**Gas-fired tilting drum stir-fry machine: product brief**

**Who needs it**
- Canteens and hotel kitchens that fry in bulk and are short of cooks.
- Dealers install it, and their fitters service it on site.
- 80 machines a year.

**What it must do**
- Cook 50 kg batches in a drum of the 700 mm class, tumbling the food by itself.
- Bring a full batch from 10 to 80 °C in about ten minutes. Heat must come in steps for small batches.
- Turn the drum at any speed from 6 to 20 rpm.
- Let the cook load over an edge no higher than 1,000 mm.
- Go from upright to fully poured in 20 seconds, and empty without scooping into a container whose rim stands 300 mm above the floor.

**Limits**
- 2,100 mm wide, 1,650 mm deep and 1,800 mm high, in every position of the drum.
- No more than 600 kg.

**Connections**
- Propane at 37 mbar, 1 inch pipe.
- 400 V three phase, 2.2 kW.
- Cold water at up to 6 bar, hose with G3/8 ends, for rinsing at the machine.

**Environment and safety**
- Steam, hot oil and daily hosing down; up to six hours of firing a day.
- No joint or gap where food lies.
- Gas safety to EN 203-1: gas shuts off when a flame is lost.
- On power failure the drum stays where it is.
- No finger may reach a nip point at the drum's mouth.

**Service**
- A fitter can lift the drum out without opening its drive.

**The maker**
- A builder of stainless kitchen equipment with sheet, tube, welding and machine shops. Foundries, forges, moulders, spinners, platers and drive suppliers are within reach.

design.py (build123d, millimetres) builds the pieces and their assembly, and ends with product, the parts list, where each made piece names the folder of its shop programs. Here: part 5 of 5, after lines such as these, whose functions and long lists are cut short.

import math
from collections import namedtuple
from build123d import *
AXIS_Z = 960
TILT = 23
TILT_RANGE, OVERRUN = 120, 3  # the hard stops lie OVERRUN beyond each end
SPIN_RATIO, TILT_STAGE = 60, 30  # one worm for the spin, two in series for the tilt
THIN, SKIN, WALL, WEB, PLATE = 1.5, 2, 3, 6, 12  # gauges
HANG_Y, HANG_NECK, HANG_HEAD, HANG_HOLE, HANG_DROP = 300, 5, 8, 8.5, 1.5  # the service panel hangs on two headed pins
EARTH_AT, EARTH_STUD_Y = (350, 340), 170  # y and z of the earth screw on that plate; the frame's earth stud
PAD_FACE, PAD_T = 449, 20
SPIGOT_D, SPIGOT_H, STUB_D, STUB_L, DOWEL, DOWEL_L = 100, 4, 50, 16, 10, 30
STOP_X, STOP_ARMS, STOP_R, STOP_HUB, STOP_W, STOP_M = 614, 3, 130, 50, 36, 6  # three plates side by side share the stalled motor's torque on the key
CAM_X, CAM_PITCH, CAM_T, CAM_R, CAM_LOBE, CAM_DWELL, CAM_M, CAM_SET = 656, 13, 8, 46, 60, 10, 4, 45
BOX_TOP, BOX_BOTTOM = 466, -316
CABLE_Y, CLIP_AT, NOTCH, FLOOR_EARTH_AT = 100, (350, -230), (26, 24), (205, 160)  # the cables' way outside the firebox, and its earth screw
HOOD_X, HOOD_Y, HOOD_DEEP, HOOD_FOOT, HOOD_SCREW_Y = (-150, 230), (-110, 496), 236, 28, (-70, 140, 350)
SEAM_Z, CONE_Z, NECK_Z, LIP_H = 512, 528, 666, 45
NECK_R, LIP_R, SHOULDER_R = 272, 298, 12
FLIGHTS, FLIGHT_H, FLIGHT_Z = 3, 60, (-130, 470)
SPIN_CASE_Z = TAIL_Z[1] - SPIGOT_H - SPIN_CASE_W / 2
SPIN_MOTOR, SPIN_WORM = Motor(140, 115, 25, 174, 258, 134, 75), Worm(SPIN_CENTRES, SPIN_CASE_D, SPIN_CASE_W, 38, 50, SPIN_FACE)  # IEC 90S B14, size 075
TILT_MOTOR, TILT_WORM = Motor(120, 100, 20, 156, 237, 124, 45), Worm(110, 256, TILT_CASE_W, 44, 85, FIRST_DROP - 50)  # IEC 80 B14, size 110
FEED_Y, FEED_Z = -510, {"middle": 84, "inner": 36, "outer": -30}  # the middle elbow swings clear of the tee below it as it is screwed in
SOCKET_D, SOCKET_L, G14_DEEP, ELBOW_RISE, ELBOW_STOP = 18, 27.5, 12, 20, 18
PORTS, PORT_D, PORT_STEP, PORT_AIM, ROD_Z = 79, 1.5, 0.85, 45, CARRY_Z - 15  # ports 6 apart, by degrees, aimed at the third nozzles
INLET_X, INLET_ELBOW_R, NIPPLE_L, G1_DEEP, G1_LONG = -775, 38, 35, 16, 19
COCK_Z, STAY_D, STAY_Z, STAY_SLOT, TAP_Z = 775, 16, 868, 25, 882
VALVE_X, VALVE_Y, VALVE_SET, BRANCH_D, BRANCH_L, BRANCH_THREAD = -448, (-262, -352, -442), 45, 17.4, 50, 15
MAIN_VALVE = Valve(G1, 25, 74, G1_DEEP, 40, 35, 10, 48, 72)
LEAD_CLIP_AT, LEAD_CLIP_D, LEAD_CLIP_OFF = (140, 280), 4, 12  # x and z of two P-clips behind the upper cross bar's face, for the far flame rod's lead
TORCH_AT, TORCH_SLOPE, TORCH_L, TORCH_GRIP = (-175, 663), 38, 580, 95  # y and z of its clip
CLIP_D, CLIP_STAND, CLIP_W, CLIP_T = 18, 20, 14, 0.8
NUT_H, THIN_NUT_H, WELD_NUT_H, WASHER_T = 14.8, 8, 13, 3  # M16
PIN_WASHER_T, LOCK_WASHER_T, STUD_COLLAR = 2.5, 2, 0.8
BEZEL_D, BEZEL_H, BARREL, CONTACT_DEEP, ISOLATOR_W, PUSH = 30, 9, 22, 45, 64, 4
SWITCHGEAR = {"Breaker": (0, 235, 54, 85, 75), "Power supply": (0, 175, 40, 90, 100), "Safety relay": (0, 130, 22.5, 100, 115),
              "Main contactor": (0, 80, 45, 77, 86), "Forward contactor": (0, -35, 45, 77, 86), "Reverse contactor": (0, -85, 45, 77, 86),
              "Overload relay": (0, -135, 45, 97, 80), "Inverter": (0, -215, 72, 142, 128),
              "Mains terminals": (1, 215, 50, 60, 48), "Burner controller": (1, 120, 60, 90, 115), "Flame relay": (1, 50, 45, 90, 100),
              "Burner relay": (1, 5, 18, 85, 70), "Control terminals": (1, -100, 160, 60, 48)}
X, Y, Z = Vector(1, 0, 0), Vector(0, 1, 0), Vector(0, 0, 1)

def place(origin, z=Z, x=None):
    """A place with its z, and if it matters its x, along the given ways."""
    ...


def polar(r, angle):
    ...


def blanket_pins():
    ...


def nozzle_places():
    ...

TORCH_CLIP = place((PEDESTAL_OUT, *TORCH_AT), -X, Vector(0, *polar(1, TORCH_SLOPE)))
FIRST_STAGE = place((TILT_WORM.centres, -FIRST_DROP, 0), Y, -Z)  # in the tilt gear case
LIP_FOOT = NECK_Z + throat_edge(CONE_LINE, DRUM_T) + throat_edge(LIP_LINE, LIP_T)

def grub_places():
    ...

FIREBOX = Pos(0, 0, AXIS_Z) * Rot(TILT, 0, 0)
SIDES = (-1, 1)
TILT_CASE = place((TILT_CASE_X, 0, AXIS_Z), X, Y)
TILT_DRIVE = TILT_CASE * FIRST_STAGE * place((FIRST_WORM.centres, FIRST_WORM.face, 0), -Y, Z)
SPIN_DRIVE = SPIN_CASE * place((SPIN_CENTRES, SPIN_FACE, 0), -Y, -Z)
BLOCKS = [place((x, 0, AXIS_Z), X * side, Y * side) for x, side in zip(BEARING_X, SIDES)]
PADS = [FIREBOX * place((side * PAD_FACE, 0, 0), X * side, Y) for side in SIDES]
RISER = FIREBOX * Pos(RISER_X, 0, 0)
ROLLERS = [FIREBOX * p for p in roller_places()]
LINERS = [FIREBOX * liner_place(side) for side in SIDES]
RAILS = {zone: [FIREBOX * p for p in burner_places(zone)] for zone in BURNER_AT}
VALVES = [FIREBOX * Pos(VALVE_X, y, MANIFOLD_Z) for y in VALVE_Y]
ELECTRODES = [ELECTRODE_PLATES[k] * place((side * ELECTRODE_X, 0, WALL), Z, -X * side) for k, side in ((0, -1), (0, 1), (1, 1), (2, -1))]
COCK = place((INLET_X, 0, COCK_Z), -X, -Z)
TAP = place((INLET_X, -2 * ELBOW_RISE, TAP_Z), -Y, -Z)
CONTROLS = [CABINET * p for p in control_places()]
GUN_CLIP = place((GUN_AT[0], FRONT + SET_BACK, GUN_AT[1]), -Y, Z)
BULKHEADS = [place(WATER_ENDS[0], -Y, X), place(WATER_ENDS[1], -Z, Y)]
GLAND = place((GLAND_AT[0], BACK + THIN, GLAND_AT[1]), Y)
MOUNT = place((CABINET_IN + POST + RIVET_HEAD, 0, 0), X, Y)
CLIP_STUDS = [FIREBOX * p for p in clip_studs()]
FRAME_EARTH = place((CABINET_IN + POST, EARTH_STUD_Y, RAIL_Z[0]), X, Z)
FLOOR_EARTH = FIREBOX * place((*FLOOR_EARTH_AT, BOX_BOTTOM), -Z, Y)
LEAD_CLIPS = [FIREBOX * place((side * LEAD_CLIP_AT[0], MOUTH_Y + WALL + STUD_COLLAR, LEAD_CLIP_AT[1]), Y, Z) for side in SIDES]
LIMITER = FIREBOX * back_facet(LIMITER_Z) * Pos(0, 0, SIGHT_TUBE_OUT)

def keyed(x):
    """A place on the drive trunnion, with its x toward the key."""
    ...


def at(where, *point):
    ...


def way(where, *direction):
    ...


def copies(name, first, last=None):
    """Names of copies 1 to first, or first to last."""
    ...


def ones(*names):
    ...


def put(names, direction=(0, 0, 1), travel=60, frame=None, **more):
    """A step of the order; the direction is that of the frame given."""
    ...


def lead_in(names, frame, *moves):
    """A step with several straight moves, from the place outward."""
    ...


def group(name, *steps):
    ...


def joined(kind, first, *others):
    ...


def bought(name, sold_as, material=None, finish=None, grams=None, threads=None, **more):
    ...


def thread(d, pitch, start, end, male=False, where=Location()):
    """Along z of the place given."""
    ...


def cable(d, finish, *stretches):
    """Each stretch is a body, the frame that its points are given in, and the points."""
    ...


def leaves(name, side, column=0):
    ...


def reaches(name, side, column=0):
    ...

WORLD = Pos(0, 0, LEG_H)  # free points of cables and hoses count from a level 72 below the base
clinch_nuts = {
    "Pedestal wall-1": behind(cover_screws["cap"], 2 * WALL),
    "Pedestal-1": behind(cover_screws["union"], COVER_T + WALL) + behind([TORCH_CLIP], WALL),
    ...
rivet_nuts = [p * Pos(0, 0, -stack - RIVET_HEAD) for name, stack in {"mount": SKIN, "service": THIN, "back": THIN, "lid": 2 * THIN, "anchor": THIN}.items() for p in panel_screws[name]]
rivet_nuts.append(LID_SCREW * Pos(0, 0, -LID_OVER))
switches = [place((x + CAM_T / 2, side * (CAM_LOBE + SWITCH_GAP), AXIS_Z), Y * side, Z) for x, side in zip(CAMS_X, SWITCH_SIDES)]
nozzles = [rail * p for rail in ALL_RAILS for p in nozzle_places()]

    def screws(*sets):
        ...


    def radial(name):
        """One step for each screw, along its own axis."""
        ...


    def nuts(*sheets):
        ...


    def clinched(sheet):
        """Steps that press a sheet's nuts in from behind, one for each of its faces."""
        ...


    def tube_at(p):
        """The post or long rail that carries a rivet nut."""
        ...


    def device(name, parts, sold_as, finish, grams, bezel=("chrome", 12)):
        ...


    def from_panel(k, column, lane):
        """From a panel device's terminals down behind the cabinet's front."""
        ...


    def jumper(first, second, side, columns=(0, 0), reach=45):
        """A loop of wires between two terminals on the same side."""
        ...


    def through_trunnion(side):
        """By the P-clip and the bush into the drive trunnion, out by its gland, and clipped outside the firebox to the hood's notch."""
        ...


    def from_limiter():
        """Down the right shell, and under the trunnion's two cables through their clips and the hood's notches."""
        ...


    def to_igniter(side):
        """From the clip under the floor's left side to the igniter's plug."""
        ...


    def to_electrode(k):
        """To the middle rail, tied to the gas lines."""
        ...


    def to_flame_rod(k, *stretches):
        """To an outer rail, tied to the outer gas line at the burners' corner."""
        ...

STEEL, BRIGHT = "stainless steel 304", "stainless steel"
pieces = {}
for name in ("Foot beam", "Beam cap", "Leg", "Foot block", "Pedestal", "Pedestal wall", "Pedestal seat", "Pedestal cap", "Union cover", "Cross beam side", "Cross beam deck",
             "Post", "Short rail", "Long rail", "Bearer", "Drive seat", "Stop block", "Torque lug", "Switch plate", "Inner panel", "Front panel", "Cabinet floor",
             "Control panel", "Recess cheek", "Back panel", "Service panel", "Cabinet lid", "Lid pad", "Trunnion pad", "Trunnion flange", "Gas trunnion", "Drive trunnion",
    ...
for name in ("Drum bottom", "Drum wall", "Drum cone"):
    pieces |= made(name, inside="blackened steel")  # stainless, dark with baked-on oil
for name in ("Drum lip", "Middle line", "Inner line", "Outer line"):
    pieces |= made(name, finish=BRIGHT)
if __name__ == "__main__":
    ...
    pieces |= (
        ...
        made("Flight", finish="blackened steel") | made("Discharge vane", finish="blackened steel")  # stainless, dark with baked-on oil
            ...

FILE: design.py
        | bought("Switchgear rail", "top-hat rail EN 60715, 35 x 7.5 x 600", "zinc steel", "zinc steel", 200)
        | bought("Breaker", "circuit breaker 3-pole C10, 400 V", "pa6", "light grey plastic", 360) | bought("Power supply", "rail power supply 400 V to 24 V 5 A, fused", "pc", "grey plastic", 500)
        | bought("Safety relay", "safety relay 24 V, two channels, 3 NO", "pa6", "yellow plastic", 190) | bought("Overload relay", "motor protection switch 1.0 to 1.6 A, 400 V", "pa6", "grey plastic", 280)
        | bought("Inverter", "frequency inverter 400 V 1.5 kW 4.1 A with safe torque off and fan", "pc", "dark grey plastic", 1100)
        | bought("Mains terminals", "rail terminal blocks 4 mm2, L1 L2 L3 and two PE", "pa6", "grey plastic", 90) | bought("Control terminals", "rail terminal blocks 2.5 mm2, 26 ways", "pa6", "grey plastic", 220)
        | bought("Earth lug", "ring terminal M5, 2.5 mm2", "copper", "tin", 2)
        | bought("Gland", "nylon cable gland M20 x 1.5 with lock nut", "pa6", "light grey plastic", 13, [thread(20, 1.5, 0, -8, True)])
        | bought("Gland nut", "nylon cable gland M20 x 1.5 with lock nut", "pa6", "light grey plastic", 2, [thread(20, 1.5, 0, 6)])
        | device("Lamp", ("Lamp lens", "Lamp block"), "illuminated push button 22 mm, spring return, LED, 24 V, red, 2 NO", "red plastic", 30)
        | device("Stop", ("Stop button", "Stop contacts"), "emergency stop button 22 mm, 50 mm head, twist release, 2 NC", "red plastic", 30)
        | device("Isolator", ("Isolator handle", "Isolator block"), "main switch 22 mm, 3-pole, 400 V 16 A", "red plastic", 80, ("yellow plastic", 35))
        | device("Tilt", ("Tilt handle", "Tilt contacts"), "selector switch 22 mm, 3 positions, spring return to the middle, 2 NO, 24 V", "black plastic", 30)
        | device("Run", ("Run handle", "Run contacts"), "selector switch 22 mm, 3 positions, stay put, 2 NO 1 NC, 24 V", "black plastic", 30)
        | device("Speed", ("Speed knob", "Speed block"), "potentiometer 22 mm, 10k, with knob", "black plastic", 20))
    for name in ("Main contactor", "Forward contactor", "Reverse contactor"):
        pieces |= bought(name, "contactor 3-pole 400 V 9 A, coil 24 V 2.4 W", "pa6", "grey plastic", 330)

    rails = ["Middle rail-1", *copies("Inner rail", 2), *copies("Outer rail", 2)]
    lines = ones("Middle line", "Inner line", "Outer line")
    levers = ["Pilot lever-1", *copies("Zone lever", 2)]
    drum_shell = ones("Drum bottom", "Drum wall", "Drum cone", "Drum lip", "Running ring", "Drum hub", "Hub disc", "Slinger") + copies("Flight", FLIGHTS) + copies("Discharge vane", FLIGHTS)
    trunnions = [["Trunnion flange-1", "Gas trunnion-1", "Riser pipe-1", "Return bend-1", "Riser flange-1"], ["Trunnion flange-2", "Drive trunnion-1"]]
    cams = ones("Upright cam", "Firing cam", "Pouring cam")
    pins = len(blanket_pins())
    switchgear = ones(*SWITCHGEAR)
    actuators = ones("Lamp lens", "Stop button", "Isolator handle", "Tilt handle", "Run handle", "Speed knob")
    bezels = ones("Lamp bezel", "Stop bezel", "Isolator bezel", "Tilt bezel", "Run bezel", "Speed bezel")
    contacts = ones("Lamp block", "Stop contacts", "Isolator block", "Tilt contacts", "Run contacts", "Speed block")

    bodies = {
        "frame": ["Foot beam-1"],
        "firebox": [
            *trunnions[0], *trunnions[1], *cams, *rails, *lines, *screws("rim", "rollers", "igniter", "hood", "earth"), *nuts("Left shell-1", "Right shell-1", "Bottom pan-1"),
            *ones("Tilt key", "Bearing shim", "Tilt worm wheel", "Trunnion circlip", "Trunnion gland", "Cable bush", "Bottom pan", "Hub plate", "Torque post", "Left shell", "Right shell",
                  "Top ring", "Top pan", "Heat shield", "Shield sleeve", "Floor blanket", "Motor hood", "Hood roof", "Sight tube", "Temperature limiter", "Cartridge", "Grease nipple", "Drive flange",
                  "Spin gear case", "Spin stator", "Spin brake", "Spin arm", "Post shim", "Gas socket", "Carry mixer", "Carry tube", "Union rotor", "Solenoid valve", "Igniter", "Manifold flange", "Manifold",
                  "Manifold cap", "Manifold guard"),
            *[copy for name, count in {"Block inner ring": 2, "Block grub screw": 4, "Trunnion pad": 2, "Flange bolt": 12, "Dowel": 4, "Cam set screw": 3, "Rib": 2, "Side channel": 2,
                                       "Liner": 2, "Blanket": 2, "Blanket pin": 2 * pins, "Blanket clip": 2 * pins, "Cartridge bolt": 6, "Shaft seal": 2, "Bearing cup": 2, "Flange screw": 6, "Roller pin": 2,
                                       "Roller inner ring": 4, "Pin circlip": 2, "Roller cover": 2, "Roller cover top": 2, "Cross bar": 2, "Rack bolt": 8, "Rack nut": 8, "Rail cap": 10,
                                       "Sealing ring": len(nozzles), "Nozzle": len(nozzles), "Carry cap": 2, "Bridge tee": 2, "Inner bridge": 2, "Outer bridge": 2, "Line elbow": 3,
                                       "Electrode plate": 3, "Electrode": 4, "Electrode nut": 4, "Riser screw": 8, "Riser seal": 2, "Branch nipple": 3, "Zone cock": 3, "Line union": 3,
                                       "Stop arm": STOP_ARMS, "Arm set screw": STOP_ARMS, "Lead tie": 3, "Manifold tie": 2, "Lead stud": 2, "Lead clip": 2,
                                       "Clip stud": 4, "Clip nut": 6}.items() for copy in copies(name, count)],
            *copies("Gear case bolt", 5, 8), *copies("Pin washer", 2), *copies("Pin bolt", 2), *copies("Cable clip", 2, 5), "Arm nut-2", "Earth lug-3"],
        "drum": [*drum_shell, *copies("Bearing cone", 2), *copies("Cone spacer", 2), *ones("Drum shaft", "Hub bolt", "Hub washer", "Lock nut", "Spin key", "Spin worm wheel", "Tail circlip")],
        "left roller": ["Roller-1", "Roller circlip-1", *copies("Roller outer ring", 2)],
        "right roller": ["Roller-2", "Roller circlip-2", *copies("Roller outer ring", 3, 4)],
        "spin rotor": ["Spin rotor-1"], "lay shaft": ["Tilt lay shaft-1"], "tilt rotor": ["Tilt rotor-1"],
        "main cock": ["Main lever-1"], "middle cock": levers[:1], "inner cock": levers[1:2], "outer cock": levers[2:],
        "burner button": actuators[:1], "stop": actuators[1:2], "isolator": actuators[2:3], "tilt selector": actuators[3:4], "run selector": actuators[4:5], "speed": actuators[5:],
    }

    def hinge(name, on, where, moves=None, **more):
        return {"name": name, "type": "hinge", "on": on, "moves": moves or name, "at": at(where), "axis": way(where, 0, 0, 1), **more}

    joints = [
        hinge("tilt", "frame", place((0, 0, AXIS_Z), X), "firebox", range=[-TILT, TILT_RANGE - TILT]),
        hinge("spin", "firebox", FIREBOX, "drum"),
        hinge("left roller", "firebox", ROLLERS[0]), hinge("right roller", "firebox", ROLLERS[1]),
        hinge("spin rotor", "firebox", SPIN_DRIVE), hinge("lay shaft", "frame", TILT_CASE * FIRST_STAGE), hinge("tilt rotor", "frame", TILT_DRIVE),
        hinge("main cock", "frame", COCK, range=[-90, 0], holds_by=["Main lever-1", "Main cock-1"]),
        *[hinge(f"{zone} cock", "firebox", valve, range=[VALVE_SET - 90, VALVE_SET], holds_by=[lever, cock]) for zone, valve, lever, cock in zip(FEED_Z, VALVES, levers, copies("Zone cock", 3))],
        hinge("burner button", "frame", CONTROLS[0], type="slide", range=[-PUSH, 0], holds_by="hand"),
        hinge("stop", "frame", CONTROLS[1], type="slide", range=[-5, 0], holds_by=[actuators[1], bezels[1]]),  # it latches in and is twisted to come out
        hinge("tilt selector", "frame", CONTROLS[3], range=[-45, 45], holds_by="hand"),
        *[hinge(name, "frame", CONTROLS[k], range=turn, holds_by=[actuators[k], bezels[k]])
          for k, name, turn in ((2, "isolator", [0, 90]), (4, "run selector", [-45, 45]), (5, "speed", [-135, 135]))],
    ]

    # Seams are TIG-welded, pickled and brushed; the earth stud is stud-welded. The taper pipe threads, all outside the firebox, are made up with gas thread sealant,
    # and the bolts and set screws of bearings, drives and rollers with high-temperature thread lock; neither is listed as a join
    joins = [
        *[[f"Leg-{k}", f"Foot block-{k}", "weld"] for k in range(1, 5)],
        *joined("weld", "Foot beam-1", *copies("Beam cap", 2), *copies("Leg", 2), "Pedestal-1", "Pedestal wall-1", *copies("Cross beam side", 2)),
        *joined("weld", "Pedestal-1", "Pedestal seat-1", "Pedestal wall-1"),
        *joined("weld", "Pedestal wall-1", "Pedestal seat-1", *copies("Cross beam side", 2)),
        *joined("weld", "Cross beam deck-1", *copies("Cross beam side", 2)),
        *joined("weld", "Inner panel-1", *copies("Cross beam side", 2), *copies("Post", 2), *copies("Long rail", 2)),
        *joined("weld", "Post-1", *copies("Short rail", 3), *copies("Long rail", 2), "Leg-3", "Front panel-1", "Recess cheek-1"),
        *joined("weld", "Post-2", *copies("Short rail", 4, 6), *copies("Long rail", 2), "Leg-4"),
        *joined("weld", "Post-3", *copies("Short rail", 3), *copies("Long rail", 3, 4), "Front panel-1", "Recess cheek-2"),
        *joined("weld", "Post-4", *copies("Short rail", 4, 6), *copies("Long rail", 3, 4)),
        *joined("weld", "Control panel-1", *copies("Recess cheek", 2)),
        *joined("weld", "Cabinet floor-1", "Long rail-1", "Long rail-3"),
        *joined("weld", "Water socket-1", "Water pipe-1", "Front panel-1"), *joined("weld", "Water socket-2", "Water pipe-1", "Cabinet floor-1"),
        *joined("weld", "Long rail-4", *copies("Panel pin", 2)), *joined("glue", "Post-4", *ones("Service gasket", "Back gasket")), ["Lid gasket-1", "Cabinet lid-1", "glue"],
        *joined("weld", "Short rail-2", *copies("Bearer", 2)), *joined("weld", "Short rail-5", *copies("Bearer", 2)),
        *joined("weld", "Drive seat-1", *copies("Bearer", 2), *copies("Stop block", 2), "Torque lug-1", *copies("Switch plate", 2), *copies("Weld nut", 3, 4)),
        *joined("weld", "Pedestal seat-1", *copies("Weld nut", 2)), ["Lid pad-1", "Cabinet lid-1", "weld"], ["Earth stud-1", "Long rail-1", "weld"],
        ["Rating plate-1", "Pedestal-1", "glue"], ["Splash seal-1", "Pedestal wall-1", "glue"], ["Splash seal-2", "Inner panel-1", "glue"],
        *joined("weld", "Gas trunnion-1", "Trunnion flange-1", "Riser pipe-1"), *joined("weld", "Return bend-1", "Riser pipe-1", "Riser flange-1"),
        ["Drive trunnion-1", "Trunnion flange-2", "weld"], ["Cable bush-1", "Drive trunnion-1", "press"],
        *[[f"Dowel-{k + 1}", f"Trunnion pad-{k // 2 + 1}", "press"] for k in range(4)],
        *joined("weld", "Bottom pan-1", *copies("Rib", 2), "Hub plate-1", "Left shell-1", "Right shell-1", "Hood roof-1"), ["Right shell-1", "Sight tube-1", "weld"],
        ["Clip stud-1", "Right shell-1", "press"], ["Clip stud-4", "Right shell-1", "press"], *joined("press", "Bottom pan-1", *copies("Clip stud", 2, 3)),
        *joined("weld", "Hub plate-1", *copies("Rib", 2), "Torque post-1", "Shield sleeve-1"), ["Heat shield-1", "Shield sleeve-1", "weld"],
        *joined("weld", "Side channel-1", *copies("Rib", 2), "Trunnion pad-1", "Left shell-1", "Top ring-1"),
        *joined("weld", "Side channel-2", *copies("Rib", 2), "Trunnion pad-2", "Right shell-1", "Top ring-1"),
        *joined("weld", "Top ring-1", "Left shell-1", "Right shell-1", *copies("Liner", 2)), ["Left shell-1", "Right shell-1", "weld"],
        *[[f"Blanket clip-{k}", f"Blanket pin-{k}", "clamp"] for k in range(1, 2 * pins + 1)],
        *joined("weld", "Drum wall-1", "Drum bottom-1", "Drum cone-1", "Running ring-1", *copies("Flight", FLIGHTS)),
        *joined("weld", "Drum cone-1", "Drum lip-1", *copies("Discharge vane", FLIGHTS)), *joined("weld", "Drum hub-1", "Drum bottom-1", "Hub disc-1", "Slinger-1"), ["Hub disc-1", "Drum bottom-1", "weld"],
        ["Shaft seal-1", "Cartridge-1", "press"], ["Shaft seal-2", "Drive flange-1", "press"],  # their rubber jackets are sold oversize; the cups are a push fit, H7, so that the shim can set them
        *joined("press", "Drum shaft-1", *copies("Bearing cone", 2)),
        *[[f"Roller outer ring-{k + 1}", f"Roller-{k // 2 + 1}", "press"] for k in range(4)],
        *[[f"Roller cover-{k}", f"Roller cover top-{k}", "weld"] for k in (1, 2)],
        *[[rail, other, "weld"] for k, rail in enumerate(rails) for other in (*copies("Cross bar", 2), *copies("Rail cap", 2 * k + 1, 2 * k + 2))],
        *[[f"{zone} bridge-{k}", other, "weld"] for tee, zone in enumerate(("Inner", "Outer"), 1) for k in (1, 2) for other in (f"Bridge tee-{tee}", f"{zone} rail-{k}")],
        *joined("weld", "Middle rail-1", "Gas socket-1", "Electrode plate-1", "Carry mixer-1"), *joined("weld", "Carry tube-1", "Carry mixer-1", *copies("Carry cap", 2)),
        *[[f"Outer rail-{k}", f"Electrode plate-{k + 1}", "weld"] for k in (1, 2)],
        *joined("weld", "Inlet pipe-1", "Inlet elbow-1", "Inlet stay-1", "Gas socket-2"), ["Inlet elbow-1", "Pipe nipple-1", "weld"],
        *joined("weld", "Manifold-1", "Manifold flange-1", "Manifold cap-1", "Manifold guard-1", *copies("Branch nipple", 3)),
        *[[line, f"{fitting}-{k}", "crimp"] for k, line in enumerate(lines, 1) for fitting in ("Line union", "Line elbow")],  # cutting rings, squeezed by the fittings' nuts and released with a spanner
        ["Lead tie-1", "Outer line-1", "tie"], ["Lead tie-2", "Inner line-1", "tie"], ["Lead tie-3", "Outer line-1", "tie"],
        *[[tie, "Manifold-1", "tie"] for tie in copies("Manifold tie", 2)], *joined("weld", "Cross bar-1", *copies("Lead stud", 2)),
        *[[nut, sheet, "press"] for sheet in clinch_nuts for nut in nuts(sheet)],  # the sheet flows into each nut's undercut
        *[[f"Rack nut-{k + 1}", f"Cross bar-{k // 2 % 2 + 1}", "press"] for k in range(8)],
        *[[f"Rivet nut-{k}", tube_at(p), "crimp"] for k, p in enumerate(rivet_nuts, 1)],
        ["Tool clip-1", "Torch-1", "clamp"], ["Tool clip-2", "Spray gun-1", "clamp"],
        *[[f"{name}-1", f"Switchgear rail-{rail + 1}", "snap"] for name, (rail, *_) in SWITCHGEAR.items()],
    ]

    ABOVE, BELOW, LEFT, RIGHT, AHEAD, BEHIND = (0, 0, 1), (0, 0, -1), (-1, 0, 0), (1, 0, 0), (0, -1, 0), (0, 1, 0)
    order = [
        # Sheets get their nuts on the press, before they are welded or fitted
        *[group(sheet.lower(), put(sheet), *clinched(f"{sheet}-1")) for sheet in ("Pedestal", "Pedestal wall", "Front panel", "Mounting plate", "Left shell")],
        group("right shell", put("Right shell"), *clinched("Right shell-1"), put("Clip stud-1", LEFT, 15), put("Clip stud-4", BELOW, 15, CLIP_STUDS[3])),
        *[group(f"cross bar {k + 1}", put(f"Cross bar-{k + 1}"), put(copies("Rack nut", 2 * k + 1, 2 * k + 2), RIGHT, 8), put(copies("Rack nut", 2 * k + 5, 2 * k + 6), LEFT, 8)) for k in (0, 1)],
        # The welded frame
        *[group(f"leg {k}", put(f"Leg-{k}"), put(f"Foot block-{k}", BELOW)) for k in range(1, 5)],
        group("pedestal seat", put("Pedestal seat"), put(copies("Weld nut", 2), BELOW)), group("drive seat", put("Drive seat"), put(copies("Weld nut", 3, 4), BELOW)),
        group("cabinet back", put("Post-2"), put(copies("Short rail", 4, 6), RIGHT), put("Post-4", RIGHT)),
        group("water pipe", put("Water pipe"), put("Water socket-1", AHEAD), put("Water socket-2", BELOW)),
        group("cabinet", put("Post-1"), put(copies("Short rail", 3), RIGHT), put("Post-3", RIGHT), put("@front panel", AHEAD), put("@water pipe", BEHIND), put(copies("Recess cheek", 2), BEHIND, 100),
              put("Control panel", BEHIND, 200), put(copies("Long rail", 4) + copies("Bearer", 2), BEHIND), put("@cabinet back", BEHIND), put("Cabinet floor", BELOW),
              put("@leg 3", BELOW), put("@leg 4", BELOW), lead_in(["@drive seat"], WORLD, (0, 0, WELD_NUT_H + 2), (400, 0, 0)),
              put([*copies("Stop block", 2), "Torque lug-1", *copies("Switch plate", 2)], ABOVE, 350), lead_in(["Earth stud-1"], WORLD, (30, 0, 0), (0, 0, 60), (350, 0, 0)), put("Inner panel", LEFT),
              put(copies("Panel pin", 2), RIGHT)),
        put("Foot beam"), put("@leg 1", BELOW), put("@leg 2", BELOW), put("Beam cap-1", AHEAD), put("Beam cap-2", BEHIND),
        put("@pedestal"), put("@pedestal seat", RIGHT, 150), put("@pedestal wall", RIGHT),
        put(copies("Cross beam side", 2), RIGHT), put("Cross beam deck", ABOVE, 200), put("@cabinet", RIGHT),
        *[put([f"Rivet nut-{k}" for k, p in enumerate(rivet_nuts, 1) if Vector(way(p, 0, 0, 1)) == Vector(side)], side, 60) for side in (RIGHT, BEHIND, ABOVE)],
        *[step for k in range(1, 5) for step in (group(f"foot {k}", put([f"Foot stud-{k}", f"Foot base-{k}"]), put(f"Foot nut-{k}", ABOVE, 70)), put(f"@foot {k}", BELOW, 70))],
        put("Rating plate", AHEAD), put("Splash seal-1", RIGHT), put("Splash seal-2", LEFT),
        # Tilt bearings and trunnions
        put(ones("Pillow block", "Block outer ring", "Block inner ring"), ABOVE, 300), put(copies("Block washer", 2), ABOVE, 300), put(copies("Block bolt", 2), ABOVE, 300),
        lead_in(["Pillow block-2", "Block outer ring-2", "Block inner ring-2"], WORLD, (0, 0, 92), (400, 0, 0)),
        *[lead_in(copies(name, 3, 4), WORLD, (0, 0, 125), (400, 0, 0)) for name in ("Block washer", "Block bolt")],
        group("gas trunnion", put("Trunnion flange-1"), put("Gas trunnion", LEFT), *[put(name, BELOW, 30, FIREBOX) for name in ("Riser pipe", "Return bend")], put("Riser flange", ABOVE, 30, FIREBOX)),
        put("@gas trunnion", RIGHT, 230),
        group("drive trunnion", put("Trunnion flange-2"), put("Drive trunnion", RIGHT)), put("@drive trunnion", LEFT, 420),
        # Drum, spindle, burner rack and firebox, each built on the bench. The drum is welded on a mandrel, with its ring clocked true to 0.3
        group("cone", put("Drum cone"), put(copies("Discharge vane", FLIGHTS), BELOW, 150, FIREBOX)),
        group("drum", put("Drum bottom"), *[put(name, BELOW, 90, FIREBOX) for name in ("Drum hub", "Hub disc", "Slinger")], put("Drum wall", ABOVE, 40, FIREBOX),
              put(copies("Flight", FLIGHTS), ABOVE, 680, FIREBOX), put("Running ring", ABOVE, 60, FIREBOX), put("@cone", ABOVE, 40, FIREBOX), put("Drum lip", ABOVE, 40, FIREBOX)),

        group("drive flange", put("Drive flange"), put("Shaft seal-2", BELOW, 20, FIREBOX)),
        group("spindle", put("Cartridge"), put("Grease nipple", AHEAD, 20, FIREBOX), put("Shaft seal-1", ABOVE, 20, FIREBOX), put(["Bearing cup-2", "Bearing cone-2"], BELOW, 80, FIREBOX),
              put("Drum shaft", ABOVE, 240, FIREBOX), put("Cone spacer-1", BELOW, 200, FIREBOX), put(["Bearing cup-1", "Bearing cone-1"], BELOW, 180, FIREBOX),
              *[put(name, BELOW, 160, FIREBOX) for name in ("Cone spacer-2", "Bearing shim", "@drive flange")], put(copies("Flange screw", 6), BELOW, 40, FIREBOX),
              put("Lock nut", BELOW, 160, FIREBOX), put("Spin key", RIGHT, 20)),
        group("spin drive", put(ones("Spin gear case", "Spin worm wheel", "Spin stator", "Spin rotor", "Spin brake")), put("Spin arm", ABOVE, 20, FIREBOX), put(copies("Gear case bolt", 5, 8), ABOVE, 35, FIREBOX)),
        group("carry tube", put("Carry tube"), put("Carry cap-1", LEFT, 20), put("Carry cap-2", RIGHT, 20)),
        *[group(f"{zone} bridge", put(f"Bridge tee-{tee}"), put(f"{zone} bridge-1", LEFT, 20), put(f"{zone} bridge-2", RIGHT, 20)) for tee, zone in enumerate(("Inner", "Outer"), 1)],
        group("rack", put("@cross bar 1"), put(copies("Lead stud", 2), BEHIND, 20, FIREBOX),
              put(rails, ABOVE, 560, FIREBOX), put("@cross bar 2", BELOW, 180, FIREBOX), put(copies("Rail cap", 10)[::2], BELOW, 20, FIREBOX),
              put(copies("Rail cap", 10)[1::2], ABOVE, 20, FIREBOX), put(["Gas socket-1", *copies("Electrode plate", 3)], AHEAD, 60, FIREBOX), put("@Inner bridge", AHEAD, 60, FIREBOX),
              put("@Outer bridge", AHEAD, 120, FIREBOX), lead_in(["Line elbow-2"], FIREBOX, (0, 0, -10.5), (0, -60, 0)), put("Line elbow-3", BELOW, 15, FIREBOX), put("Line elbow-1", AHEAD, 30, FIREBOX),
              *[put(names, BEHIND, 60, FIREBOX) for names in ("Carry mixer", "@carry tube", copies("Sealing ring", len(nozzles)), copies("Nozzle", len(nozzles)))],
              *[lead_in(names, FIREBOX, (0, 12, 0), (0, 0, -40), (0, -80, 0)) for names in (copies("Lead clip", 2), copies("Clip nut", 5, 6))],
              *[lead_in([f"Electrode-{k}", f"Electrode nut-{k}"], p, (-40, 0, 0), (0, 0, 120)) for k, p in enumerate(ELECTRODES, 1)]),
        *[group(f"liner {k + 1}", put(f"Liner-{k + 1}"), put(f"Blanket-{k + 1}", RIGHT, 60, liner),
                *[put(f"{name}-{k * pins + n}", side, 35, liner * p) for n, p in enumerate(blanket_pins(), 1) for name, side in (("Blanket pin", BELOW), ("Blanket clip", ABOVE))])
          for k, liner in enumerate(LINERS)],
        group("top ring", put("Top ring"), *[put(f"@liner {k}", BELOW, 40, FIREBOX) for k in (1, 2)]),
        *[group(f"roller {k}", put(f"Roller-{k}"), *[put([f"Roller inner ring-{n}", f"Roller outer ring-{n}"], ABOVE, 40, FIREBOX) for n in (2 * k - 1, 2 * k)],
                put(f"Roller circlip-{k}", ABOVE, 20, FIREBOX), put(f"Roller pin-{k}", BELOW, 40, FIREBOX), put(f"Pin circlip-{k}", ABOVE, 20, FIREBOX)) for k in (1, 2)],
        *[group(f"roller cover {k}", put(f"Roller cover-{k}"), put(f"Roller cover top-{k}", ABOVE, 20, FIREBOX)) for k in (1, 2)],
        group("firebox", put("Bottom pan"), *clinched("Bottom pan-1"), put(copies("Clip stud", 2, 3), ABOVE, 15, FIREBOX),
              put(copies("Rib", 2), ABOVE, 60, FIREBOX), put("Hub plate", ABOVE, 60, FIREBOX), put(copies("Side channel", 2), ABOVE, 60, FIREBOX),
              put("@left shell", ABOVE, 800, FIREBOX), put("@right shell", ABOVE, 800, FIREBOX), put("Trunnion pad-1", LEFT), put("Trunnion pad-2", RIGHT),
              put("Torque post", BELOW, 90, FIREBOX), put("Hood roof", BEHIND, 60, FIREBOX),
              *[put(name, ABOVE, 790, FIREBOX) for name in ("Shield sleeve", "Floor blanket", "Heat shield", "@top ring")], put("Sight tube", ABOVE, 70, LIMITER),
              # After its last seam the firebox goes to the portal mill, for the cartridge's seat and both trunnion pads
              put(copies("Dowel", 2), LEFT, 35), put(copies("Dowel", 3, 4), RIGHT, 35), put("Top pan", ABOVE, 60, FIREBOX), *radial("rim"),
              put("@spindle", BELOW, 150, FIREBOX), put(copies("Cartridge bolt", 6), BELOW, 40, FIREBOX), put("Post shim", BELOW, 40, FIREBOX), put("@spin drive", BELOW, 160, FIREBOX),
              put(["Tail circlip-1", "Arm nut-2", "Earth lug-3"], BELOW, 40, FIREBOX), *radial("earth"),
              *[put(name, BELOW, 30, FIREBOX) for name in (copies("Cable clip", 3, 4), copies("Clip nut", 2, 3))], put("Cable clip-2", RIGHT, 20), put("Clip nut-1", RIGHT, 20),
              *[put(name, ABOVE, 20, LIMITER) for name in ("Temperature limiter", "Cable clip-5", "Clip nut-4")],
              *[step for k in (1, 2) for step in (put(f"@roller {k}", ABOVE, 80, FIREBOX), put(f"Pin washer-{k}", BELOW, 30, FIREBOX), put(f"Pin bolt-{k}", BELOW, 30, FIREBOX))],
              put("@rack", AHEAD, 250, FIREBOX), put(copies("Rack bolt", 4), LEFT, 20), put(copies("Rack bolt", 5, 8), RIGHT, 20)),
        # The firebox hangs from a hoist while the trunnions slide on to its dowels; it is turned to bring each flange bolt before the access hole
        put("@firebox", ABOVE, 900, FIREBOX, aside={copy: (side * (DOWEL_L - PAD_T + SPIGOT_H + 1), 0, 0) for side, weldment in zip(SIDES, trunnions) for copy in weldment}),
        *[lead_in([f"Flange bolt-{first + k}" for k in three], pad, (0, 0, 35), (side * 700, 0, 0)) for first, pad in zip((0, 6), PADS) for side, three in zip(SIDES, ((3, 4, 5), (1, 2, 6)))],
        put("Pedestal plug", RIGHT, 12), put("Cabinet plug", LEFT, 12), put("Trunnion gland", AHEAD, 20, keyed(0)),
        # Both bearings are locked: the cross beam gives to the firebox's 2 mm of growth with some 300 N
        *[put(f"Block grub screw-{k}", ABOVE, 15, p) for k, p in enumerate([block * p for block in BLOCKS for p in grub_places()], 1)],
        # Tilt drive
        put("Tilt key", RIGHT, 20, keyed(0)), *[put(arm, RIGHT, 300) for arm in copies("Stop arm", STOP_ARMS)], put(copies("Arm set screw", STOP_ARMS), BEHIND, 25, keyed(0)),
        *[step for k, cam in enumerate(cams, 1) for step in (put(cam, RIGHT, 300), put(f"Cam set screw-{k}", RIGHT, 25, keyed(0) * Rot(0, 0, CAM_SET)))],
        put(copies("End switch", 2), BEHIND, 40), put(copies("Switch nut", 3)[::2], BEHIND, 40), put("Firing switch", AHEAD, 40), put("Switch nut-2", AHEAD, 40),
        group("tilt drive", put(ones("Tilt gear case", "Tilt worm wheel", "Tilt lay shaft", "Tilt stator", "Tilt rotor", "Tilt brake")), put("Torque arm", LEFT, 20), put(copies("Gear case bolt", 4), LEFT, 35)),
        put("@tilt drive", RIGHT, 300), put("Trunnion circlip", RIGHT, 30), put("Arm bolt", RIGHT, 60), put("Arm nut-1", LEFT, 30), put("Cable bush", RIGHT, 25),
        # The drum drops on to the spindle, and the rollers are set in their slots 0.3 off the ring's highest point
        put("@drum", ABOVE, 1000, FIREBOX), put("Hub washer", BELOW, 20, FIREBOX), put("Hub bolt", BELOW, 300, FIREBOX), put("Motor hood", BELOW, 240, FIREBOX), put(screws("hood"), BELOW, 20, FIREBOX),
        *[lead_in([f"@roller cover {k}"], roller, (0, -170, 0)) for k, roller in enumerate(ROLLERS, 1)], put(screws("rollers"), ABOVE, 20, FIREBOX),
        # Gas train
        *[put(line, LEFT, 80) for line in lines], {"put": copies("Lead tie", 3), "in_place": "tied"},
        group("gas valve", put("Solenoid valve"), put("Riser seal-1", BELOW, 20, FIREBOX), put("Riser seal-2", ABOVE, 20, FIREBOX)), put("@gas valve", ABOVE, 60, FIREBOX),
        put(copies("Riser screw", 4), BELOW, 25, FIREBOX), put("Igniter", BELOW, 30, FIREBOX), put(screws("igniter"), BELOW, 20, FIREBOX),
        group("manifold", put("Manifold"), put("Manifold flange", BELOW, 20, FIREBOX), put("Manifold cap", AHEAD, 20, FIREBOX), put("Manifold guard", ABOVE, 20, FIREBOX),
              put(copies("Branch nipple", 3), RIGHT, 20), *[put([f"Zone cock-{k}", lever], RIGHT, 30) for k, lever in enumerate(levers, 1)], put(copies("Line union", 3), RIGHT, 20)),
        lead_in(["@manifold"], FIREBOX, (-15, 0, 0), (0, 0, 300)), put(copies("Riser screw", 5, 8), ABOVE, 25, FIREBOX), {"put": copies("Manifold tie", 2), "in_place": "tied"},
        put(ones("Union rotor", "Union body"), LEFT, 80), put("Union cover", LEFT), put(screws("union"), LEFT, 20),
        group("inlet", put("Inlet pipe"), put("Inlet elbow"), put(["Pipe nipple-1", "Inlet stay-1"], RIGHT), put("Gas socket-2", AHEAD), put("Torch elbow", AHEAD),
              put(ones("Main cock", "Main lever"), BELOW), put("Supply nipple", BELOW)),
        put("@inlet", LEFT),  # it goes straight in, and the union's body is turned on to it
        put("Pedestal cap"), put(screws("cap"), RIGHT, 20),
        put("Tool clip-1", LEFT), put("Tool clip-2", AHEAD), *radial("clips"), put("Torch", LEFT, 25), put("Spray gun", AHEAD),
        # Electrics and panels
        lead_in(["@mounting plate"], WORLD, (5, 0, 0), (0, 860, 0)), put(screws("mount"), RIGHT), put([*copies("Switchgear rail", 2), "Earth lug-1"], RIGHT, 350), *radial("rails"), *[put(unit, RIGHT, 350) for unit in switchgear],
        *[lead_in([copy], WORLD, (30, 0, 0), (0, 0, 60), (350, 0, 0)) for copy in ("Earth lug-2", "Earth nut-1")], put("Cable clip-1"), *radial("anchor"),
        *[step for k, p in enumerate(CONTROLS) for step in (put([bezels[k], actuators[k]], ABOVE, 20, p), put(contacts[k], BELOW, 15, p))],
        put("Bulkhead-1", AHEAD), put("Bulkhead-2", BELOW, 15),
        put("Service gasket", RIGHT), put("Back gasket", BEHIND),
        group("back", put("Back panel"), put("Gland", BEHIND), put("Gland nut", AHEAD)),
        group("service panel", put("Service panel"), put(copies("Panel handle", 2), RIGHT), put(screws("handles"), LEFT, 20)),
        group("lid", put("Cabinet lid"), put("Lid pad", BELOW, 30), put("Lid gasket", BELOW)),
        put("@back", BEHIND), put("@lid"), put(screws("back", "lid"), BEHIND, 20), put("Lid screw", RIGHT, 25),
        lead_in(["@service panel"], WORLD, (0, 0, HANG_DROP), (60, 0, 0)), put(screws("service"), RIGHT, 20),
    ]

    # Supply: 400 V three phase, 2.2 kW, 5 A, from the building's 30 mA type B residual-current breaker, by 4 x 1.5 through the gland to the mains terminals,
    #   main switch and breaker C10, which feeds the power supply and the main contactor.
    # Earth: from the mains terminals to a stud on the frame and a screw on the mounting plate; by the spin motor's cable to that motor and on to a screw in the firebox's floor.
    # 24 V 5 A from the power supply to the safety relay and on to the control terminals: contactor coils (0.1 A each), tilt switches, burner controller and relays (0.7 A), igniter (0.6 A), gas valve (1.2 A) and the spin motor's brake (1 A).
    # Stop button: two channels into the safety relay, which drops the main contactor (both motors; their brakes fall in) and the 24 V of the burner controller (both gas valves).
    #   The safety relay resets only with the run selector at off.
    # Spin motor, 2.6 A: inverter 4.1 A, set by the run selector and the speed knob, by screened 6 x 1 through the drive trunnion; two of its cores feed the brake, switched by the inverter's relay. To the right the drum cooks, to the left it empties.
    # Tilt motor, 1.5 A, and its brake (rectifier in the terminal box): interlocked forward and reverse contactors and the overload relay, by 4 x 1.5.
    #   It runs only while the tilt selector is held; each end switch breaks its direction's coil.
    # Burner: controller, flame relay and burner relay are in the cabinet. Screened 12 x 0.5 runs through the drive trunnion to the igniter's terminal box,
    #   from which leads go to the gas valve, the limiter, the spark electrode and three flame rods. No cable enters the firebox.
    #   The lit button sets the burner relay, and a second press clears it; so does the firing switch or the inverter's run contact when it opens. Nothing lights by itself.
    #   After a lock-out the button flashes, and a long press resets controller and limiter.
    #   The spark lights the middle rail and with it the carry-over tube, which lights every rail whose cock is open. The valve stays open only while the rods
    #   at the middle rail and at both ends of that tube see flame; with the middle cock shut, it closes again within 3 s.
    BLACK, GREY = "black rubber", "grey plastic"
    brake_r = 0.465 * TILT_MOTOR.fins
    cables = [
        cable(12, BLACK, ("frame", GLAND, (0, 0, 70), (0, 0, 27), (0, 0, -30)), ("frame", WORLD, (640, 300, 150), (604, 235, 150)), reaches("Mains terminals", -1)),
        cable(4, "green plastic", leaves("Mains terminals", 1, 1.5), ("frame", MOUNT, (270, 395, 20), (300, 350, 8), (EARTH_AT[0] - 20, EARTH_AT[1], SKIN + 2.6))),
        cable(4, "green plastic", leaves("Mains terminals", -1, -1.5), ("frame", FRAME_EARTH, (55, -12, 14), (34, 0, 4), (20, 0, STUD_COLLAR + 2.6))),
        cable(4, "green plastic", ("firebox", FIREBOX, (195, 230, SPIN_CASE_Z + 49), (198, 232, -385), (203, 222, -345)), ("firebox", FLOOR_EARTH, (36, 0, 6), (20, 0, 2.6))),
        cable(9, BLACK, *from_panel(2, 1, 815), ("frame", WORLD, (805, -300, 360), (740, 100, 300), (620, 205, 305)), reaches("Mains terminals", 1, -0.5)),
        cable(9, BLACK, *from_panel(2, -1, 795), ("frame", WORLD, (785, -290, 470), (740, 100, 470), (660, 225, 500)), reaches("Breaker", 1, 0.5)),
        cable(5, GREY, *from_panel(1, 1, 750), ("frame", WORLD, (745, -290, 490), (725, 60, 490), (685, 125, 505)), reaches("Safety relay", 1)),
        cable(5, GREY, *from_panel(5, 1, 778), ("frame", WORLD, (745, -305, 515), (700, -255, 510)), reaches("Inverter", 1, -2)),
        *[cable(5, GREY, *from_panel(k, 1, lane), ("frame", WORLD, (lane, -320, 360), (lane - 60, -200 + 12 * n, 300)), reaches("Control terminals", 1, n - 6)) for n, (k, lane) in enumerate(((0, 722), (3, 712), (4, 735)))],
        jumper("Breaker", "Power supply", -1, (-1, 0), 20), jumper("Breaker", "Main contactor", -1, (1, 0), 40), jumper("Power supply", "Safety relay", 1, (0, 0.5), 12),
        jumper("Safety relay", "Main contactor", -1, (-0.5, 1), 10), jumper("Forward contactor", "Reverse contactor", -1, (-1, 1), 10),
        jumper("Main contactor", "Forward contactor", 1, (0, 1), 20), jumper("Main contactor", "Inverter", 1, (-1, 2), 5), jumper("Forward contactor", "Reverse contactor", 1, (-1, 0), 12),
        jumper("Reverse contactor", "Overload relay", -1, (0, 0), 12),
        jumper("Burner controller", "Flame relay", -1, (-1.5, 1), 8), jumper("Burner controller", "Burner relay", -1, (-0.5, 0), 18),
        jumper("Burner controller", "Control terminals", -1, (0.5, 4), 28), cable(5, GREY, leaves("Burner relay", 1), reaches("Control terminals", 1, 5)),
        jumper("Flame relay", "Control terminals", -1, (-1, 6), 8),
        cable(5, GREY, leaves("Safety relay", -1, 0.5), ("frame", WORLD, (640, 80, 305), (610, -10, 300)), reaches("Control terminals", 1, 6)),
        cable(5, GREY, leaves("Forward contactor", -1), reaches("Control terminals", 1, 4)),
        cable(5, GREY, leaves("Reverse contactor", -1, -1), reaches("Control terminals", 1, -1)), cable(5, GREY, leaves("Inverter", -1, 2), reaches("Control terminals", 1, -3)),
        cable(9, BLACK, leaves("Overload relay", 1, -1), ("frame", WORLD, (660, -140, 496), (800, -100, 500), (830, 0, 520)),
              ("frame", TILT_DRIVE, (0, TILT_MOTOR.box - 20, 20), (0, TILT_MOTOR.box - 20, -13))),
        cable(4, BLACK, ("frame", TILT_DRIVE, *[(*polar(r, 97.5), z) for r, z in ((brake_r + 10, -146), (brake_r, -160), (brake_r, -180), (53, -200))])),
        cable(4, BLACK, ("firebox", SPIN_DRIVE, *[(*polar(r, 97.5), z) for r, z in ((91, -151), (81, -165), (81, -194), (53, -220))])),
        *[cable(4, GREY, ("frame", switch, (0, 0, 55), (0, 0, 90)), ("frame", WORLD, (725 + 6 * k, 200, 820), (735 + 6 * k, 225, 600), (745 + 6 * k, 120, 330), (640, -70 - 12 * k, 295)),
                reaches("Control terminals", 1, 2 - k)) for k, switch in enumerate(switches[::2])],
        cable(4, GREY, ("frame", switches[1], (0, 0, 55), (0, 0, 85)), ("frame", WORLD, (668, -215, 852), (690, -262, 815), (728, -296, 760), (735, -312, 560), (720, -290, 345), (640, -110, 292)),
              reaches("Control terminals", 1, 0)),
        cable(9, "orange silicone", leaves("Inverter", -1), ("frame", WORLD, (720, -222, 275)), *through_trunnion(-1),
              ("firebox", FIREBOX, (203, 93, -340), (191, 85, -380), (189, 85, -425), (189, 108, SPIN_CASE_Z + 3)), ("firebox", SPIN_DRIVE, (0, SPIN_MOTOR.box - 20, -18))),
        cable(8, "grey silicone", leaves("Control terminals", -1), ("frame", WORLD, (640, -115, 160), (760, -190, 200)), *through_trunnion(1),
              ("firebox", FIREBOX, *[(x, CABLE_Y + 4.4, BOX_BOTTOM - 12) for x in (100, HOOD_X[0] + 10, HOOD_X[0] - 60)]), *to_igniter(1)),
        cable(4, "white silicone", *from_limiter(), *to_igniter(-1)),
        to_electrode(0), to_electrode(1), to_flame_rod(2, ("firebox", FIREBOX, (-295, -524, 197), (-220, -515, ROD_Z))),
        to_flame_rod(3, ("firebox", FIREBOX, (-295, -524, 204), (-240, -508, 226), (-205, -490, 246), (-178, -489, 263)),
                     *[("firebox", clip, *[(-LEAD_CLIP_OFF, y, LEAD_CLIP_D / 2 + 2) for y in (-14, -6, 6, 14)]) for clip in LEAD_CLIPS],
                     ("firebox", FIREBOX, (172, -490, 258), (178, -486, 238))),
        cable(6, "black silicone", ("firebox", RISER, (0, 214, -140), (0, 250, -135), (0, 268, -90), (0, 262, 0), (0, 215, 45), (0, 172, 42), (0, 166, 15))),
        # Hoses: gas to the lighting torch, water to the spray gun
        cable(12, "yellow rubber", ("frame", TAP, (35, 0, ELBOW_RISE)),
              ("frame", WORLD, (-776, -56, 690), (-775, -52, 606), (-771, -60, 514), (-770, -62, 436), (-792, -62, 378), (-834, -62, 371), (-872, -62, 403), (-881, -62, 455), (-860, -64, 511),
               (-813, -68, 532), (-772, -74, 519), (-756, -100, 485), (-758, -135, 447), (-779, -140, 414), (-804, -130, 427), (-812, -110, 474), (-794, -92, 520), (-772, -88, 519),
               (-758, -94, 468), (-750, -135, 442), (-742, -200, 446), (-731, -252, 454), (-718, -272, 467)),
              ("frame", TORCH_CLIP, (-TORCH_GRIP - 15, 0, CLIP_STAND), (-TORCH_GRIP, 0, CLIP_STAND))),
        cable(10, BRIGHT, ("frame", BULKHEADS[0], (30, 0, 19)),
              ("frame", WORLD, (660, -447, 490), (701, -452, 506), (721, -452, 551), (693, -452, 623), (650, -452, 670), (603, -448, 700), (553, -448, 677), (554, -456, 623), (585, -484, 606),
               (626, -486, 619), (621, -492, 670), (582, -470, 698), (549, -468, 648), (556, -474, 560), (585, -474, 500), (604, -452, 498)),
              ("frame", GUN_CLIP, (-125, 0, CLIP_STAND))),
    ]

    supply = (INLET_X, 0, COCK_Z - MAIN_VALVE.long / 2 - 25)
    product = {
        "name": "Gas-fired tilting drum stir-fry machine",
        "yearly": 80,
        "pieces": pieces, "bodies": bodies, "joins": joins, "joints": joints, "order": order, "cables": cables,
        "couples": [
            {"follows": "spin rotor", "drive": "spin", "ratio": SPIN_RATIO, "between": ["Spin rotor-1", "Spin worm wheel-1"], "unit": True},
            {"follows": "lay shaft", "drive": "tilt", "ratio": TILT_STAGE, "between": ["Tilt lay shaft-1", "Tilt worm wheel-1"], "unit": True},
            {"follows": "tilt rotor", "drive": "lay shaft", "ratio": TILT_STAGE, "between": ["Tilt rotor-1", "Tilt lay shaft-1"], "unit": True},
            *[{"follows": roller, "drive": "spin", "between": [f"Roller-{k}", "Running ring-1"], "friction": True} for k, roller in enumerate(("left roller", "right roller"), 1)],
        ],
        "drives": [
            {"joint": "tilt", "by": ["Tilt stator-1", "Tilt rotor-1"], "rated": 900, "peak": 1300, "speed": 9, "brake": True},  # 3.75 N m x 900 x 0.4; the gearbox sets the rating, and its torque limiter the peak
            {"joint": "spin", "by": ["Spin stator-1", "Spin rotor-1"], "rated": 200, "peak": 290, "speed": 142, "brake": True},  # 7.4 N m x 60 x 0.65
        ],
        "tools": [{"on": "Drum lip-1", "at": at(FIREBOX, 0, -LIP_R, LIP_FOOT + LIP_H), "payload_kg": 50}],  # the whole batch taken at the pouring lip
        "show": [
            {"move": {"middle cock": VALVE_SET, "inner cock": VALVE_SET, "outer cock": VALVE_SET, "run selector": -45, "tilt selector": -45}, "seconds": 0.5},
            {"move": {"tilt": 65 - TILT, "spin": -140}, "seconds": 1.1},
            {"move": {"spin": -180, "tilt selector": 0, "burner button": -PUSH}, "seconds": 0.3, "steady": True},
            {"move": {"spin": -390, "burner button": 0}, "seconds": 1.5, "steady": True},
            {"move": {"run selector": 45, "tilt selector": -45}, "seconds": 0.3},
            {"move": {"tilt": TILT_RANGE - TILT, "spin": -230}, "seconds": 1.3},
            {"move": {"spin": -120, "tilt selector": 0}, "seconds": 0.8, "steady": True},
            {"move": {"tilt": -TILT, "spin": 0, "tilt selector": 45}, "seconds": 1.5},
        ],
        "spec": {
            "grams": 518000,
            "volts": 400, "watts": 2200, "hot": dict.fromkeys(copies("Nozzle", len(nozzles)), 350),
            "mates": [["Supply nipple-1", "G1"]],
            "loads": [{"on": "Drum wall-1", "newtons": 500, "way": [0, 0, -1]}, {"joint": "tilt", "newton_metres": 900}, {"joint": "spin", "newton_metres": 200}, {"in": "Manifold-1", "bar": 0.15}],
            "flows": [{"of": "propane gas", "bar": 0.037, "in": supply, "out": at(RAILS[zone][0] * nozzle_places()[4], 0, 0, -3), "bore": 5,
                       "open": {f"{zone} cock": VALVE_SET}, "shut": {f"{zone} cock": VALVE_SET - 90}} for zone in RAILS]
            + [{"of": "water", "bar": 6, "in": at(BULKHEADS[1], 27, 0, 19), "out": at(BULKHEADS[0], 27, 0, 19), "bore": 6}],
        },
    }
